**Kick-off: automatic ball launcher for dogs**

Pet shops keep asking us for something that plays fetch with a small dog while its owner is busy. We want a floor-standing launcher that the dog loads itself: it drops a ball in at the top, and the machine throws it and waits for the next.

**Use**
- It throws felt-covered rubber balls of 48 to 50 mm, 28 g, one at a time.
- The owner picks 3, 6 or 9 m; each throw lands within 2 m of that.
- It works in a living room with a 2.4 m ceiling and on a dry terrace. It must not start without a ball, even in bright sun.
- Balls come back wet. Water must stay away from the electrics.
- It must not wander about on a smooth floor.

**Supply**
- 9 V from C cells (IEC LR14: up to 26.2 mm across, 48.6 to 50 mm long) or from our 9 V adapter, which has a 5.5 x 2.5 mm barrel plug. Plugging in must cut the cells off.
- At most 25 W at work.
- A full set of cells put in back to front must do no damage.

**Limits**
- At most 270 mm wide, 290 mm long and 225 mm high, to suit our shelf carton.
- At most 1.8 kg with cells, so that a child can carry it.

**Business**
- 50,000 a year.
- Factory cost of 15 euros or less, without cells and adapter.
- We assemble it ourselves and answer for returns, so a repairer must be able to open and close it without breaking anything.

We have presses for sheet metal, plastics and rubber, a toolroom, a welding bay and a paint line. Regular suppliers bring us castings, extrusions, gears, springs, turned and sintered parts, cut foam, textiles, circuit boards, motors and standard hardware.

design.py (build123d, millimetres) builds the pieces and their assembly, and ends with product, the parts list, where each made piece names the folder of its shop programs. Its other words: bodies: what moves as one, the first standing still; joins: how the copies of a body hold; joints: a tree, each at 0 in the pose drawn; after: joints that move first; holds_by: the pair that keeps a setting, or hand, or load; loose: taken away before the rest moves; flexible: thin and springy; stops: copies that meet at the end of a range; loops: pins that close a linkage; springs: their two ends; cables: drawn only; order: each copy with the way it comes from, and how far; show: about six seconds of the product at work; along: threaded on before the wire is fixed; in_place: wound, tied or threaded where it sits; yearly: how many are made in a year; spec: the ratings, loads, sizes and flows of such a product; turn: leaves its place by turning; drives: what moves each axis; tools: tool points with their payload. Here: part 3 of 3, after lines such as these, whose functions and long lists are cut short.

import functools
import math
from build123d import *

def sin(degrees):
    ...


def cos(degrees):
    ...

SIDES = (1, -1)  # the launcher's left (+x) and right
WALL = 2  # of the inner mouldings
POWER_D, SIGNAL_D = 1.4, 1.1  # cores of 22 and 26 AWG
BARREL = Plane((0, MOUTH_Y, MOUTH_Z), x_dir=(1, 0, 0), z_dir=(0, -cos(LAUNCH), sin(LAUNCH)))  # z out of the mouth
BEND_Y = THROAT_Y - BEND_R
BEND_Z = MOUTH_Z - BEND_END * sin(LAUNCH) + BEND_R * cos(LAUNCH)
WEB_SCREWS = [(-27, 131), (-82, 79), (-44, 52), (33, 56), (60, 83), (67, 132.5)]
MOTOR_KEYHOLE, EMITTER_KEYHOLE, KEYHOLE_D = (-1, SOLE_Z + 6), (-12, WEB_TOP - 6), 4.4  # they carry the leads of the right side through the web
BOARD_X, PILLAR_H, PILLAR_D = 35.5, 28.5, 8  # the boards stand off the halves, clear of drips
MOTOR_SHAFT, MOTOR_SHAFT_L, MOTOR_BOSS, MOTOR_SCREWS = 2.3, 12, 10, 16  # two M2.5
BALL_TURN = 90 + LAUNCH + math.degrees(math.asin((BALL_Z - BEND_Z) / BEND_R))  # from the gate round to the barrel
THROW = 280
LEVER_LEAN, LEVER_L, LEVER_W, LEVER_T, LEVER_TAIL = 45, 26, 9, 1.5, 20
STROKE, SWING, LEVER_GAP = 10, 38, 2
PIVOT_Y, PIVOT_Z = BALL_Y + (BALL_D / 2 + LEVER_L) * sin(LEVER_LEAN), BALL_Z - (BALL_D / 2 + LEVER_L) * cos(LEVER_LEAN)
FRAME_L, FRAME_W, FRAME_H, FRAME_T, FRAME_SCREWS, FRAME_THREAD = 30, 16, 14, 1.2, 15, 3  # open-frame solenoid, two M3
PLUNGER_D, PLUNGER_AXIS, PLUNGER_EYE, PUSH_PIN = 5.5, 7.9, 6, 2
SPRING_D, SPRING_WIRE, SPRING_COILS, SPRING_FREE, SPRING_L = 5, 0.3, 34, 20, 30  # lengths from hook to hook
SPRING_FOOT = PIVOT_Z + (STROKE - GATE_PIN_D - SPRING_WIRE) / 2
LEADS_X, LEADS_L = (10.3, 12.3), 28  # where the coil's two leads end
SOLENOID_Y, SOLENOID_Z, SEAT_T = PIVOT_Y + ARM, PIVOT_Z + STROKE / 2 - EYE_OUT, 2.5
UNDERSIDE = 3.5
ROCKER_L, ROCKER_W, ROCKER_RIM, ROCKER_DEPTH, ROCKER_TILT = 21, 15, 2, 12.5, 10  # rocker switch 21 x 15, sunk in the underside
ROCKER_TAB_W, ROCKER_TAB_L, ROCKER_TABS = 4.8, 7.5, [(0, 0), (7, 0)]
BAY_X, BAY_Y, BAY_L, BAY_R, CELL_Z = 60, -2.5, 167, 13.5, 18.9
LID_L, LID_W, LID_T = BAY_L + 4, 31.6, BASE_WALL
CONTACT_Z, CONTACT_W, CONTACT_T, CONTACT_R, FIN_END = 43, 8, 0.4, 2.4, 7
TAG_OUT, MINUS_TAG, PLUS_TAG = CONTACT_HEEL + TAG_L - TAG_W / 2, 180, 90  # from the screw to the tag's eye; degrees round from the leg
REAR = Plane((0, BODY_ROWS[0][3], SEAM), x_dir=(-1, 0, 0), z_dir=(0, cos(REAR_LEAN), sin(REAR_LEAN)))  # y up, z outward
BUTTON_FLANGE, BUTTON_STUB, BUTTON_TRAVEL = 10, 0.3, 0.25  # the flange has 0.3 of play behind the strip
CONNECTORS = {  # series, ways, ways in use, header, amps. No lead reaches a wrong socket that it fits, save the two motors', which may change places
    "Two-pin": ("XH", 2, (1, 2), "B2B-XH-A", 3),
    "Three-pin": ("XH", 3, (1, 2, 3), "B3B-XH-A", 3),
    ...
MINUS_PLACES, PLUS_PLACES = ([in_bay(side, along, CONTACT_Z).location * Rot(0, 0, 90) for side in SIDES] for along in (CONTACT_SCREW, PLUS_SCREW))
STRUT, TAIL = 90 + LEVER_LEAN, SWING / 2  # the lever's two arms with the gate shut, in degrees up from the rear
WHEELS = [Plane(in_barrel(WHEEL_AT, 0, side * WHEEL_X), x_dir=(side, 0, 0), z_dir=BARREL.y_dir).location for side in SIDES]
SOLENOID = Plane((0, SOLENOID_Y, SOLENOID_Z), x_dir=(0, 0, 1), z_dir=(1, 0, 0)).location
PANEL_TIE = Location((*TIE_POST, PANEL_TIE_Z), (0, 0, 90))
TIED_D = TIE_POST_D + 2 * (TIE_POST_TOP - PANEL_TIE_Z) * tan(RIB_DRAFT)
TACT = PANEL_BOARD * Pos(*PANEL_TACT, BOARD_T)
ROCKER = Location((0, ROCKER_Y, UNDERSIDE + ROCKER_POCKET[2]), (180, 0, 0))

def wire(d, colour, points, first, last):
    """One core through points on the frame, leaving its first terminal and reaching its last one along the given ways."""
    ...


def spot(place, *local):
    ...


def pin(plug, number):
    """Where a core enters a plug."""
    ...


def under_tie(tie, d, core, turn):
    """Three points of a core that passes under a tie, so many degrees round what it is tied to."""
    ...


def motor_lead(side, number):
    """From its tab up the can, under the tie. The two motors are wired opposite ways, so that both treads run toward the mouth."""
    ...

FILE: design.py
def power_lead(number, start):
    plug, apart = pin("power", number), 2 * number
    way = [(34, 75 + apart, 54 - apart), (57, 69 + apart, 78), (64 + apart, 61 + apart, plug.Z - 6)]
    return wire(POWER_D, ("red", "black")[number - 1], [*start, *way, plug], UP, RIGHT)


def gate_lead(number):
    """Back behind the main board, and round its rear edge, to the plug's outer ways."""
    plug, lead = pin("gate", 2 * number - 1), spot(SOLENOID, LEADS_X[-number], LEADS_L, FRAME_H - 2)
    way = [(17, 42.3, lead.Z), (23, 45, lead.Z), (27, 58, lead.Z + 1), (BOARD_X, 66, lead.Z + 2), (49, 68, plug.Z), (55, 62, plug.Z)]
    return wire(SIGNAL_D, "blue", [lead, *way, plug], FORE, RIGHT)


def sensor_lead(number):
    first, last = pin("sensor", number + 2), pin("at sensor", number)
    return wire(SIGNAL_D, ("yellow", "black")[number - 1], [first, (first + last) / 2 + (13 - 2 * number, 0, 0), last], LEFT, RIGHT)


def emitter_lead(number):
    """Round the front of the throat, through the web."""
    apart, (y, z) = 1.3 * (number - 1.5), EMITTER_KEYHOLE
    way = [(59, 34, 112), (58, 14, 122), (36, -4, z - 2), (WALL + 1, y, z), (-WALL - 1, y, z), (-36, -3, z - 2), (-53, 17, z - 4)]
    return wire(SIGNAL_D, ("red", "black")[number - 1], [pin("sensor", number), *(Vector(p) + (0, 0, apart) for p in way), pin("at emitter", number)], LEFT, LEFT)


def panel_lead(number):
    """One core of a bonded ribbon. It is tied to a post on the base, so that its slack of 210 folds along the rear wall, behind the gate.
    With that slack the shell can lie on its back behind the base while the ribbon is plugged in and tied."""
    apart, start, plug = (number - 3) * SIGNAL_D, pin("at panel", number), pin("panel", number)
    tied = under_tie(PANEL_TIE, TIED_D, SIGNAL_D, 16 * (3 - number))[::-1]
    x, y = tied[1].X, tied[1].Y
    fold = [(-14, 99 - apart / 2, start.Z), *((along, back - apart, z) for along, back, z in ((-35, 96, 57), (-57, 91, 62), (-61, 90, 76), (-45, 94, 86), (-15, 100, 86), (14, 101, 80)))]
    rise = [(x, y + 3, 13), (x + 2, y + 9, 14), (x + 8, y + 8, 28), (48 + apart, 92, 58), (59 + apart, 68, plug.Z - 3)]
    return wire(SIGNAL_D, ("white", "grey", "green", "yellow", "black")[number - 1], [start, *fold, (x - 2, 98 - apart, 60), (x, y, 36), *tied, *rise, plug], FORE, RIGHT)


def tag(place, turn):
    return spot(place, TAG_OUT * cos(turn), TAG_OUT * sin(turn), CONTACT_T)


def copies(name, *numbers):
    return [f"{name}-{k}" for k in numbers]


def counted(name, count):
    return copies(name, *range(1, count + 1))


def put(names, way, travel):
    return {"put": [names] if isinstance(names, str) else names, "from": list(way), "travel": travel}


def wheel_unit(k):
    up, down = BARREL.y_dir, -BARREL.y_dir
    pair = (2 * k - 1, 2 * k)
    return [
        {"group": f"motor {k}", "steps": [{"put": [f"Motor-{k}", f"Motor shaft-{k}"]}]},
        {"group": f"wheel {k}", "steps": [{"put": [f"Wheel core-{k}"]}, {"put": [f"Tyre-{k}"], "in_place": "poured"}]},  # injected round the core in a second mould
        {"group": f"bearing {k}", "steps": [{"put": [f"Bearing sleeve-{k}"]}, put([f"Bearing inner ring-{k}", f"Bearing outer ring-{k}"], down, 15)]},
        {"group": f"cover {k}", "steps": [
            {"put": [f"Wheel cover-{k}"]}, put(f"@bearing {k}", down, 25),  # the sleeve's lugs go into their slots in plain view
            put(f"@wheel {k}", down, 30)]},  # the journal is pressed in while the inner ring stands on the press tube
        {"group": f"wheel unit {k}", "steps": [
            {"put": [f"Motor cup-{k}"]}, put(f"@motor {k}", down, 30), put(copies("Motor screw", *pair), up, 30),
            put(f"@cover {k}", up, 30),  # the tube presses the hub on until its collar seats the cover; the shaft's rear end is backed
            put(copies("Cover screw", *pair), up, 30), {"put": [f"Motor tie-{k}"], "in_place": "tied"}]},
    ]


def lid_step(name, side):
    return {**put(name, (side * cos(15), 0, -sin(15)), 40), "turn": {"at": [side * (BAY_X - LID_W / 2), BAY_Y, UNDERSIDE], "axis": [0, side, 0], "angle": 15}}


def moulded(folder, material, finish):
    return {"folder": folder, "material": material, "finish": finish}


def bought(name, material, finish, grams, **more):
    return {"bought": name, "material": material, "finish": finish, "grams": grams, **more}


def tapped(d, pitch, apart, deep):
    return [{"male": False, "d": d, "pitch": pitch, "from": [end * apart / 2, 0, 0], "to": [end * apart / 2, 0, deep]} for end in SIDES]


UP, DOWN, LEFT, RIGHT, AFT, FORE = (0, 0, 1), (0, 0, -1), (1, 0, 0), (-1, 0, 0), (0, 1, 0), (0, -1, 0)
WHITE, GREEN, PALE, DARK = "#f6f6f6 plastic", "#c3d63a plastic", "#e2e2dc plastic", "#2b2b2b plastic"
MOTOR_NAME = "small brushed DC motor 385, 12 V, 9500 rpm, knurled shaft"
SOLENOID_NAME = "pull or push solenoid 6 V, 5 W, frame 30 x 16 x 14, stroke 10, without spring"
ROCKER_NAME = "rectangular rocker switch 21 x 15, cut-out 19.2 x 13, 1-pole, 10 A"
JACK_NAME = "DC barrel socket 5.5 x 2.5, for boards, 24 V 5 A"
TACT_NAME = "tactile switch 6 x 6 x 4.3, through-hole, 1.6 N"
HEADERS = {"Main board-1": ["Supply header-1", "Three-pin header-1", "Four-pin header-1", "Five-pin header-1", *counted("Two-pin header", 2)], "Inlet board-1": ["Battery header-1", "Supply header-2"],
           "Sensor board-1": ["Beam header-1"], "Emitter board-1": ["Beam header-2"], "Panel board-1": ["Five-pin header-2"]}
MATES = {board: [name.replace("header", "plug") for name in names] for board, names in HEADERS.items()}
SWITCH_TABS = [spot(ROCKER, *at, -ROCKER_DEPTH - ROCKER_TAB_L) for at in ROCKER_TABS[::-1]]

product = {
    "name": "Automatic dog ball launcher",
    "yearly": 50000,
    "pieces": {
        "Base": moulded("base", "ABS", WHITE),
        "Shell": moulded("shell", "ABS", WHITE),
        "Bowl": moulded("bowl", "ABS", WHITE),
        "Muzzle": moulded("muzzle", "ABS", GREEN),
        "Rear strip": moulded("rear_strip", "ABS", GREEN),
        "Button": moulded("button", "ABS", WHITE),
        "Left cell lid": moulded("left_lid", "ABS", WHITE),
        "Right cell lid": moulded("right_lid", "ABS", WHITE),
        "Foot": moulded("foot", "rubber EPDM", "black rubber"),
        "Left channel": moulded("left_channel", "ABS", PALE),
        "Right channel": moulded("right_channel", "ABS", PALE),
        "Motor cup": moulded("motor_cup", "ABS", DARK),
        "Wheel cover": moulded("wheel_cover", "ABS", DARK),
        "Wheel core": moulded("wheel_core", "PA6-GF30", "#d8d2bd plastic"),
        "Tyre": moulded("tyre", "TPE", "black rubber"),  # a grade that bonds to nylon
        "Bearing sleeve": moulded("bearing_sleeve", "silicone", "grey rubber"),
        "Landing pad": {"folder": "landing_pad", "material": "foam", "finish": "grey foam"},  # closed-cell and self-adhesive
        "Gate lever": {"folder": "gate_lever", "material": "stainless steel 304", "finish": "stainless steel"},
        "Cell contact": {"folder": "cell_contact", "material": "stainless spring steel 301", "finish": "nickel", "flexible": True},
        "Plus contact": {"folder": "plus_contact", "material": "stainless spring steel 301", "finish": "nickel"},
        "Cell ring": {"folder": "cell_ring", "material": "pa66", "finish": "natural white nylon"},
        "Return spring": {"folder": "return_spring", "material": "stainless steel 304", "finish": "stainless steel"},
        **{f"{name} board": {"folder": f"{name.lower()}_board", "material": "FR4", "finish": "green"} for name in ("Main", "Inlet", "Panel", "Sensor", "Emitter")},
        "Motor": bought(MOTOR_NAME, "steel", "zinc steel", 75, threads=tapped(2.5, 0.45, MOTOR_SCREWS, -3)),
        "Motor shaft": bought(MOTOR_NAME, "steel", "steel", 0.5),
        "Bearing inner ring": {"bought": "BEARING 686"},
        "Bearing outer ring": {"bought": "BEARING 686"},
        "Solenoid": bought(SOLENOID_NAME, "zinc steel", "zinc steel", 10.4, threads=tapped(FRAME_THREAD, 0.5, FRAME_SCREWS, FRAME_T)),
        "Solenoid coil": bought(SOLENOID_NAME, "copper wire", "black tape", 14),
        "Plunger": bought(SOLENOID_NAME, "nickel-plated steel", "steel", 6),
        "Gate pin": bought("grooved pin ISO 8745 2 x 16, half-length taper grooves, stainless A1", "stainless steel", "stainless steel", 0.39),
        "Pivot pin": {"bought": "ISO2338 3x16"},
        "Motor tie": bought("cable tie 2.5 x 160, nylon, 80 N", "pa66", "natural white nylon", 0.4, flexible=True),
        "Panel tie": bought("cable tie 2.5 x 100, nylon, 80 N", "pa66", "natural white nylon", 0.2, flexible=True),
        "Cell": bought("alkaline cell LR14 (C), 1.5 V, 7 Ah", "steel", "#30343a paint", 67),
        "Power switch": bought(ROCKER_NAME, "pa66", "black plastic", 3),
        "Rocker": bought(ROCKER_NAME, "pa66", "dark grey plastic", 1),
        "Power socket": bought(JACK_NAME, "pbt", "black plastic", 1.2),
        "Power socket contacts": bought(JACK_NAME, "brass, nickel-plated", "nickel", 0.55),
        "Tactile switch": bought(TACT_NAME, "pa6", "black plastic", 0.25),
        "Tactile plunger": bought(TACT_NAME, "pom", "grey plastic", 0.03),
        "Distance light": {"bought": "LED 3", "finish": "#4f9d3a plastic"},
        "Infrared emitter": bought("infrared LED 3 mm, 940 nm, 6 mW/sr at 20 mA", "epoxy", "clear", 0.1),
        "Phototransistor": bought("phototransistor 3 mm, 940 nm, with daylight filter", "epoxy", "black plastic", 0.1),
        **{f"{kind} header": bought(f"JST {series} header {header}, {amps} A", "pa66", "white plastic", round(0.04 * ways * amps, 2)) for kind, (series, ways, _, header, amps) in CONNECTORS.items()},
        **{f"{kind} plug": bought(f"JST {series} plug, {ways} ways, with crimp contacts, {amps} A", "pa66", "white plastic", round(0.04 * ways * amps, 2)) for kind, (series, ways, _, _, amps) in CONNECTORS.items()},
        **{f"{name} screw": {"bought": "TAPPING 2.9x9.5"} for name in ("Shell", "Leg", "Bowl", "Channel", "Lug", "Cover", "Contact")},
        **{f"{name} screw": {"bought": "TAPPING 2.2x6.5"} for name in ("Board", "Inlet", "Panel", "Sensor")},
        "Motor screw": {"bought": "ISO7045 M2.5x5"},
        "Solenoid screw": {"bought": "ISO7045 M3x4"},
        "Lid screw": {"bought": "ISO7045 M3x8"},
        "Lid insert": {"bought": "INSERT M3x6"},
        "Ball": bought("mini tennis ball 50 mm", "felt on rubber", "#cfe23a felt", 28, prop=True),
    },
    "bodies": {
        "frame": ["Base-1"],
        **{name: [f"{piece}-{k}" for piece in ("Wheel core", "Tyre", "Motor shaft", "Bearing inner ring")] for k, name in ((1, "left wheel"), (2, "right wheel"))},
        "plunger": ["Plunger-1", "Gate pin-1"],
        "lever": ["Gate lever-1"],
        "button": ["Button-1", "Tactile plunger-1"],
        "rocker": ["Rocker-1"],
        "ball": ["Ball-1"],
    },
    "joins": [
        *[[f"{a}-{k}", f"{b}-{k}", how] for k in (1, 2) for a, b, how in (
            ("Tyre", "Wheel core", "overmould"), ("Wheel core", "Motor shaft", "press"), ("Bearing inner ring", "Wheel core", "press"),
            ("Bearing sleeve", "Bearing outer ring", "press"), ("Bearing sleeve", "Wheel cover", "press"))],
        ["Gate pin-1", "Plunger-1", "press"],
        *[[f"Motor screw-{k}", f"Motor-{(k + 1) // 2}", "glue"] for k in range(1, 5)],  # thread locker, here and on the solenoid's screws
        *[[screw, "Solenoid-1", "glue"] for screw in counted("Solenoid screw", 2)],
        *[[insert, "Base-1", "press"] for insert in counted("Lid insert", 2)],  # pressed in hot, so that the ABS flows into its knurl
        *[[f"Motor tie-{k}", f"Motor-{k}", "tie"] for k in (1, 2)],
        ["Panel tie-1", "Base-1", "tie"],
        ["Landing pad-1", "Left channel-1", "glue"],
        ["Muzzle-1", "Left channel-1", "snap"],
        ["Muzzle-1", "Right channel-1", "snap"],
        ["Power switch-1", "Base-1", "snap"],
        *[[ring, "Base-1", "snap"] for ring in counted("Cell ring", 4)],
        *[[foot, "Base-1", "press"] for foot in counted("Foot", 6)],
        *[[header, board, "solder"] for board, names in HEADERS.items() for header in names],
        *[[plug, header, "press"] for board in HEADERS for plug, header in zip(MATES[board], HEADERS[board])],  # held by their contacts and two detents, and unplugged by hand
        *[[part, "Panel board-1", "solder"] for part in ("Tactile switch-1", *counted("Distance light", 3))],
        ["Phototransistor-1", "Sensor board-1", "solder"],
        ["Infrared emitter-1", "Emitter board-1", "solder"],
        ["Power socket contacts-1", "Inlet board-1", "solder"],
    ],
    "joints": [
        {"name": "left wheel", "type": "hinge", "on": "frame", "moves": "left wheel", "at": list(WHEELS[0].position), "axis": list(BARREL.y_dir)},
        {"name": "right wheel", "type": "hinge", "on": "frame", "moves": "right wheel", "at": list(WHEELS[1].position), "axis": list(-BARREL.y_dir)},
        {"name": "gate", "type": "slide", "on": "frame", "moves": "plunger", "at": [PLUNGER_AXIS, SOLENOID_Y, PIVOT_Z + STROKE / 2], "axis": DOWN, "range": [0, STROKE]},
        {"name": "lever", "type": "hinge", "on": "frame", "moves": "lever", "at": [0, PIVOT_Y, PIVOT_Z], "axis": RIGHT, "range": [0, SWING]},
        {"name": "button", "type": "slide", "on": "frame", "moves": "button", "at": list(TACT.position), "axis": FORE, "range": [0, BUTTON_TRAVEL]},
        {"name": "power", "type": "hinge", "on": "frame", "moves": "rocker", "at": list(spot(ROCKER, 0, 0, ROCKER_RIM / 2)), "axis": AFT, "range": [0, 2 * ROCKER_TILT], "holds_by": ["Rocker-1", "Power switch-1"]},  # from on to off
        {"name": "ball", "type": "turn-slide", "on": "frame", "moves": "ball", "at": [0, BEND_Y, BEND_Z], "axis": list(BARREL.z_dir), "about": RIGHT,
         "range": {"slide": [0, THROW], "turn": [0, BALL_TURN]}, "after": {"gate": STROKE, "ball.turn": BALL_TURN}, "loose": True},
    ],
    "loops": [{"between": ["lever", "plunger"], "type": "slot", "at": [0, SOLENOID_Y, PIVOT_Z + STROKE / 2], "axis": LEFT, "along": [0, cos(TAIL), sin(TAIL)]}],
    "stops": [
        {"joint": "gate", "at": 0, "between": ["Gate lever-1", "Left channel-1"]},
        {"joint": "gate", "at": STROKE, "between": ["Plunger-1", "Solenoid-1"]},
        {"joint": "button", "at": BUTTON_TRAVEL, "between": ["Tactile plunger-1", "Tactile switch-1"]},
    ],
    "springs": [{"copy": "Return spring-1", "from": ["plunger", [PLUNGER_AXIS, SOLENOID_Y, SPRING_FOOT]], "to": ["frame", [PLUNGER_AXIS, SOLENOID_Y, SPRING_FOOT + SPRING_L]]}],
    # At 9 V the motors run free at 7,100 rpm and stall at 37 mN m. Pulse width gives 3,000, 4,500 and 6,000 rpm within 3 s;
    # each wheel then holds up to 3.8 J, and a 50 mm ball leaves at about 5.6, 8.3 and 10.8 m/s for 3, 6 and 9 m. A 48 mm ball, or half-spent cells, give 7 to 8 m.
    # The 6 V solenoid starts with 0.8 N at 6 V and 1.5 N on the 9 V rail, and gains as it closes. It meets 0.2 N of spring and 0.2 N of drag from the ball at first, 0.4 N at the end.
    # It is pulled for 0.12 s a throw. Balls are loaded one at a time; the short pulse keeps back a second one that rolls in from the bowl.
    "drives": [
        *[{"joint": name, "by": [f"Motor-{k}", f"Motor shaft-{k}"], "rated": 0.008, "peak": 0.037, "speed": 36000} for k, name in ((1, "left wheel"), (2, "right wheel"))],
        {"joint": "gate", "by": ["Solenoid-1", "Plunger-1"], "rated": 0.8, "peak": 1.5, "speed": 100},
    ],
    "tools": [{"on": "Gate lever-1", "at": [0, PIVOT_Y + LEVER_L * cos(STRUT), PIVOT_Z + LEVER_L * sin(STRUT)], "payload_kg": 0.028}],
    # 9 V, 2.6 A at work: six C cells through resettable fuse F2 of the inlet board, or an adapter whose plug parts the cells' minus -> resettable fuse F1 -> rocker switch
    #   -> main board, plug J1, where MOSFET Q4 blocks a supply that is the wrong way round. The plugs on this way bear 10 A; all three drives stalled would take 7 A.
    #   The rocker is the stop: it cuts all three drives and the logic.
    #   Left motor: MOSFET Q1, shunt R10, resettable fuse F1, plug J2. Right motor: Q2, R11, F2, J3. By the shunts the controller holds each to 0.7 A.
    #   A jammed wheel (3 A at full duty) shows as current at a duty that would not drive it through a turning motor: both stop within 0.1 s, and the lights blink until the button is pressed.
    #   Solenoid: Q3, J4, 1.15 A; resettable fuse F3 opens in seconds if it stays on.
    # 5 V, 50 mA: micropower regulator U2 -> controller U1; three lights and the button by J6.
    #   The controller flashes the emitter for 0.3 ms, four times a second, and takes the dark reading from the lit one: 0.4 V on 1 k, of which sunlight takes nothing, is an empty throat.
    #   A ball is no step and little light; a blinded eye starts no throw. Between flashes it sleeps, and the light goes out after 30 idle minutes: 0.15 mA indoors.
    # No cable crosses a joint.
    "cables": [
        wire(POWER_D, "yellow", [tag(MINUS_PLACES[0], MINUS_TAG), (53, -92, 51), (38, -92, 51), (-30, -91, 51), (-46, -86, 51), tag(PLUS_PLACES[1], PLUS_TAG)], UP, DOWN),  # from bay to bay
        wire(POWER_D, "red", [tag(PLUS_PLACES[0], PLUS_TAG), (49, 78, 52), (38, 100, 50), (20, 109, 44), pin("cells", 1)], UP, DOWN),
        wire(POWER_D, "black", [tag(MINUS_PLACES[1], MINUS_TAG), (-53, 90, 51), (-20, 102, 47), (4, 106, 44), pin("cells", 2)], UP, DOWN),
        wire(POWER_D, "red", [pin("out", 1), (-8, 106, 39), (-2, 97, 37), SWITCH_TABS[1]], UP, DOWN),
        power_lead(1, [SWITCH_TABS[0], (13, 90, 38)]),
        power_lead(2, [pin("out", 2), (-17, 104, 39), (-11, 90, 35), (8, 84, 32)]),
        *[motor_lead(side, k) for side in SIDES for k in (1, 2)],
        *[gate_lead(k) for k in (1, 2)],
        *[lead(k) for lead in (sensor_lead, emitter_lead) for k in (1, 2)],
        *[panel_lead(k) for k in range(1, 6)],
    ],
    "order": [
        *wheel_unit(1),
        *wheel_unit(2),
        {"group": "solenoid", "steps": [{"put": ["Solenoid-1", "Solenoid coil-1", "Plunger-1"]}, put("Gate pin-1", LEFT, 20)]},
        {"group": "sensor", "steps": [{"put": ["Sensor board-1"]}, put("Phototransistor-1", RIGHT, 10), put(HEADERS["Sensor board-1"], LEFT, 10)]},
        {"group": "emitter", "steps": [{"put": ["Emitter board-1"]}, put("Infrared emitter-1", LEFT, 10), put(HEADERS["Emitter board-1"], RIGHT, 10)]},
        {"group": "main board", "steps": [{"put": ["Main board-1"]}, put(HEADERS["Main board-1"], LEFT, 10)]},
        {"group": "launch unit", "steps": [
            {"put": ["Left channel-1"]}, put("Landing pad-1", RIGHT, 20), put("Pivot pin-1", RIGHT, 20), put("Gate lever-1", RIGHT, 20),
            put("Right channel-1", RIGHT, 50), put(counted("Channel screw", len(WEB_SCREWS)), RIGHT, 50),
            put("@solenoid", LEFT, 45), put(counted("Solenoid screw", 2), RIGHT, 15), put("Return spring-1", AFT, 15),
            put("@wheel unit 1", LEFT, 40), put(copies("Lug screw", 1, 2, 3, 4), LEFT, 60), put("@wheel unit 2", RIGHT, 40), put(copies("Lug screw", 5, 6, 7, 8), RIGHT, 60),
            put("@sensor", LEFT, 20), put(copies("Sensor screw", 1, 2), LEFT, 15), put("@emitter", RIGHT, 20), put(copies("Sensor screw", 3, 4), RIGHT, 15),
            put("@main board", LEFT, 20), put(counted("Board screw", 4), LEFT, 15)]},
        {"group": "inlet", "steps": [{"put": ["Inlet board-1"]}, put(["Power socket-1", "Power socket contacts-1"], UP, 10), put(HEADERS["Inlet board-1"], UP, 10)]},
        {"group": "panel board", "steps": [
            {"put": ["Panel board-1"]}, put(["Tactile switch-1", "Tactile plunger-1"], AFT, 10), put(counted("Distance light", 3), AFT, 10), put(HEADERS["Panel board-1"], FORE, 10)]},
        {"group": "panel", "steps": [
            {"put": ["Rear strip-1"]}, put("Button-1", FORE, 15), put("@panel board", FORE, 20), put(counted("Panel screw", 2), FORE, 15), put(MATES["Panel board-1"], FORE, 15)]},
        {"group": "top", "steps": [{"put": ["Shell-1"]}, put("Bowl-1", UP, 70), put(counted("Bowl screw", 4), DOWN, 170), put("@panel", -REAR.y_dir, 75)]},
        {"put": ["Base-1"]},
        put(counted("Lid insert", 2), DOWN, 15),
        put(["Power switch-1", "Rocker-1"], DOWN, 30),
        put(counted("Cell ring", 4), DOWN, 40),
        *[{"put": [f"{name}-{k}"], "path": [[0, side * aside, 0], [0, 0, 40]]} for k, side in ((1, 1), (2, -1)) for name, aside in (("Cell contact", 1.5), ("Plus contact", -2))],
        put(counted("Contact screw", 4), UP, 15),
        put("@inlet", UP, 30),
        put(counted("Inlet screw", 2), UP, 30),
        put(MATES["Inlet board-1"], UP, 25),
        put("@launch unit", UP, 60),
        put(counted("Leg screw", 4), DOWN, 35),
        put(MATES["Main board-1"] + MATES["Sensor board-1"], LEFT, 15),
        put(MATES["Emitter board-1"], RIGHT, 15),
        {"put": ["Panel tie-1"], "in_place": "tied"},
        put("@top", UP, 160),
        put(counted("Shell screw", 4), DOWN, 35),
        put(counted("Foot", 6), DOWN, 15),
        put("Muzzle-1", BARREL.z_dir, 50),
        put(copies("Cell", 1, 3, 4, 6), DOWN, 40),
        put(copies("Cell", 2, 5), DOWN, 40),
        lid_step("Left cell lid-1", 1),
        lid_step("Right cell lid-1", -1),
        put(counted("Lid screw", 2), DOWN, 15),
        put("Ball-1", UP, 100),
    ],
    "show": [
        {"move": {"button": BUTTON_TRAVEL}, "seconds": 0.3},
        {"move": {"button": 0}, "light": True, "seconds": 0.3},
        {"move": {"left wheel": 720, "right wheel": 720}, "seconds": 1.5, "steady": True},
        {"move": {"left wheel": 1080, "right wheel": 1080, "gate": STROKE}, "seconds": 0.5, "steady": True},
        {"move": {"left wheel": 1440, "right wheel": 1440, "ball.turn": BALL_TURN / 2}, "seconds": 0.5, "steady": True},
        {"move": {"left wheel": 1800, "right wheel": 1800, "ball.turn": BALL_TURN, "gate": 0}, "seconds": 0.5, "steady": True},
        {"move": {"left wheel": 2520, "right wheel": 2520, "ball.slide": THROW}, "seconds": 1, "steady": True},
        {"move": {"left wheel": 2880, "right wheel": 2880}, "seconds": 1},
    ],
    "spec": {"size": [241, 256, 201], "grams": 1560, "volts": 9, "watts": 25},  # the mass is an estimate: 1.16 kg and six cells
}
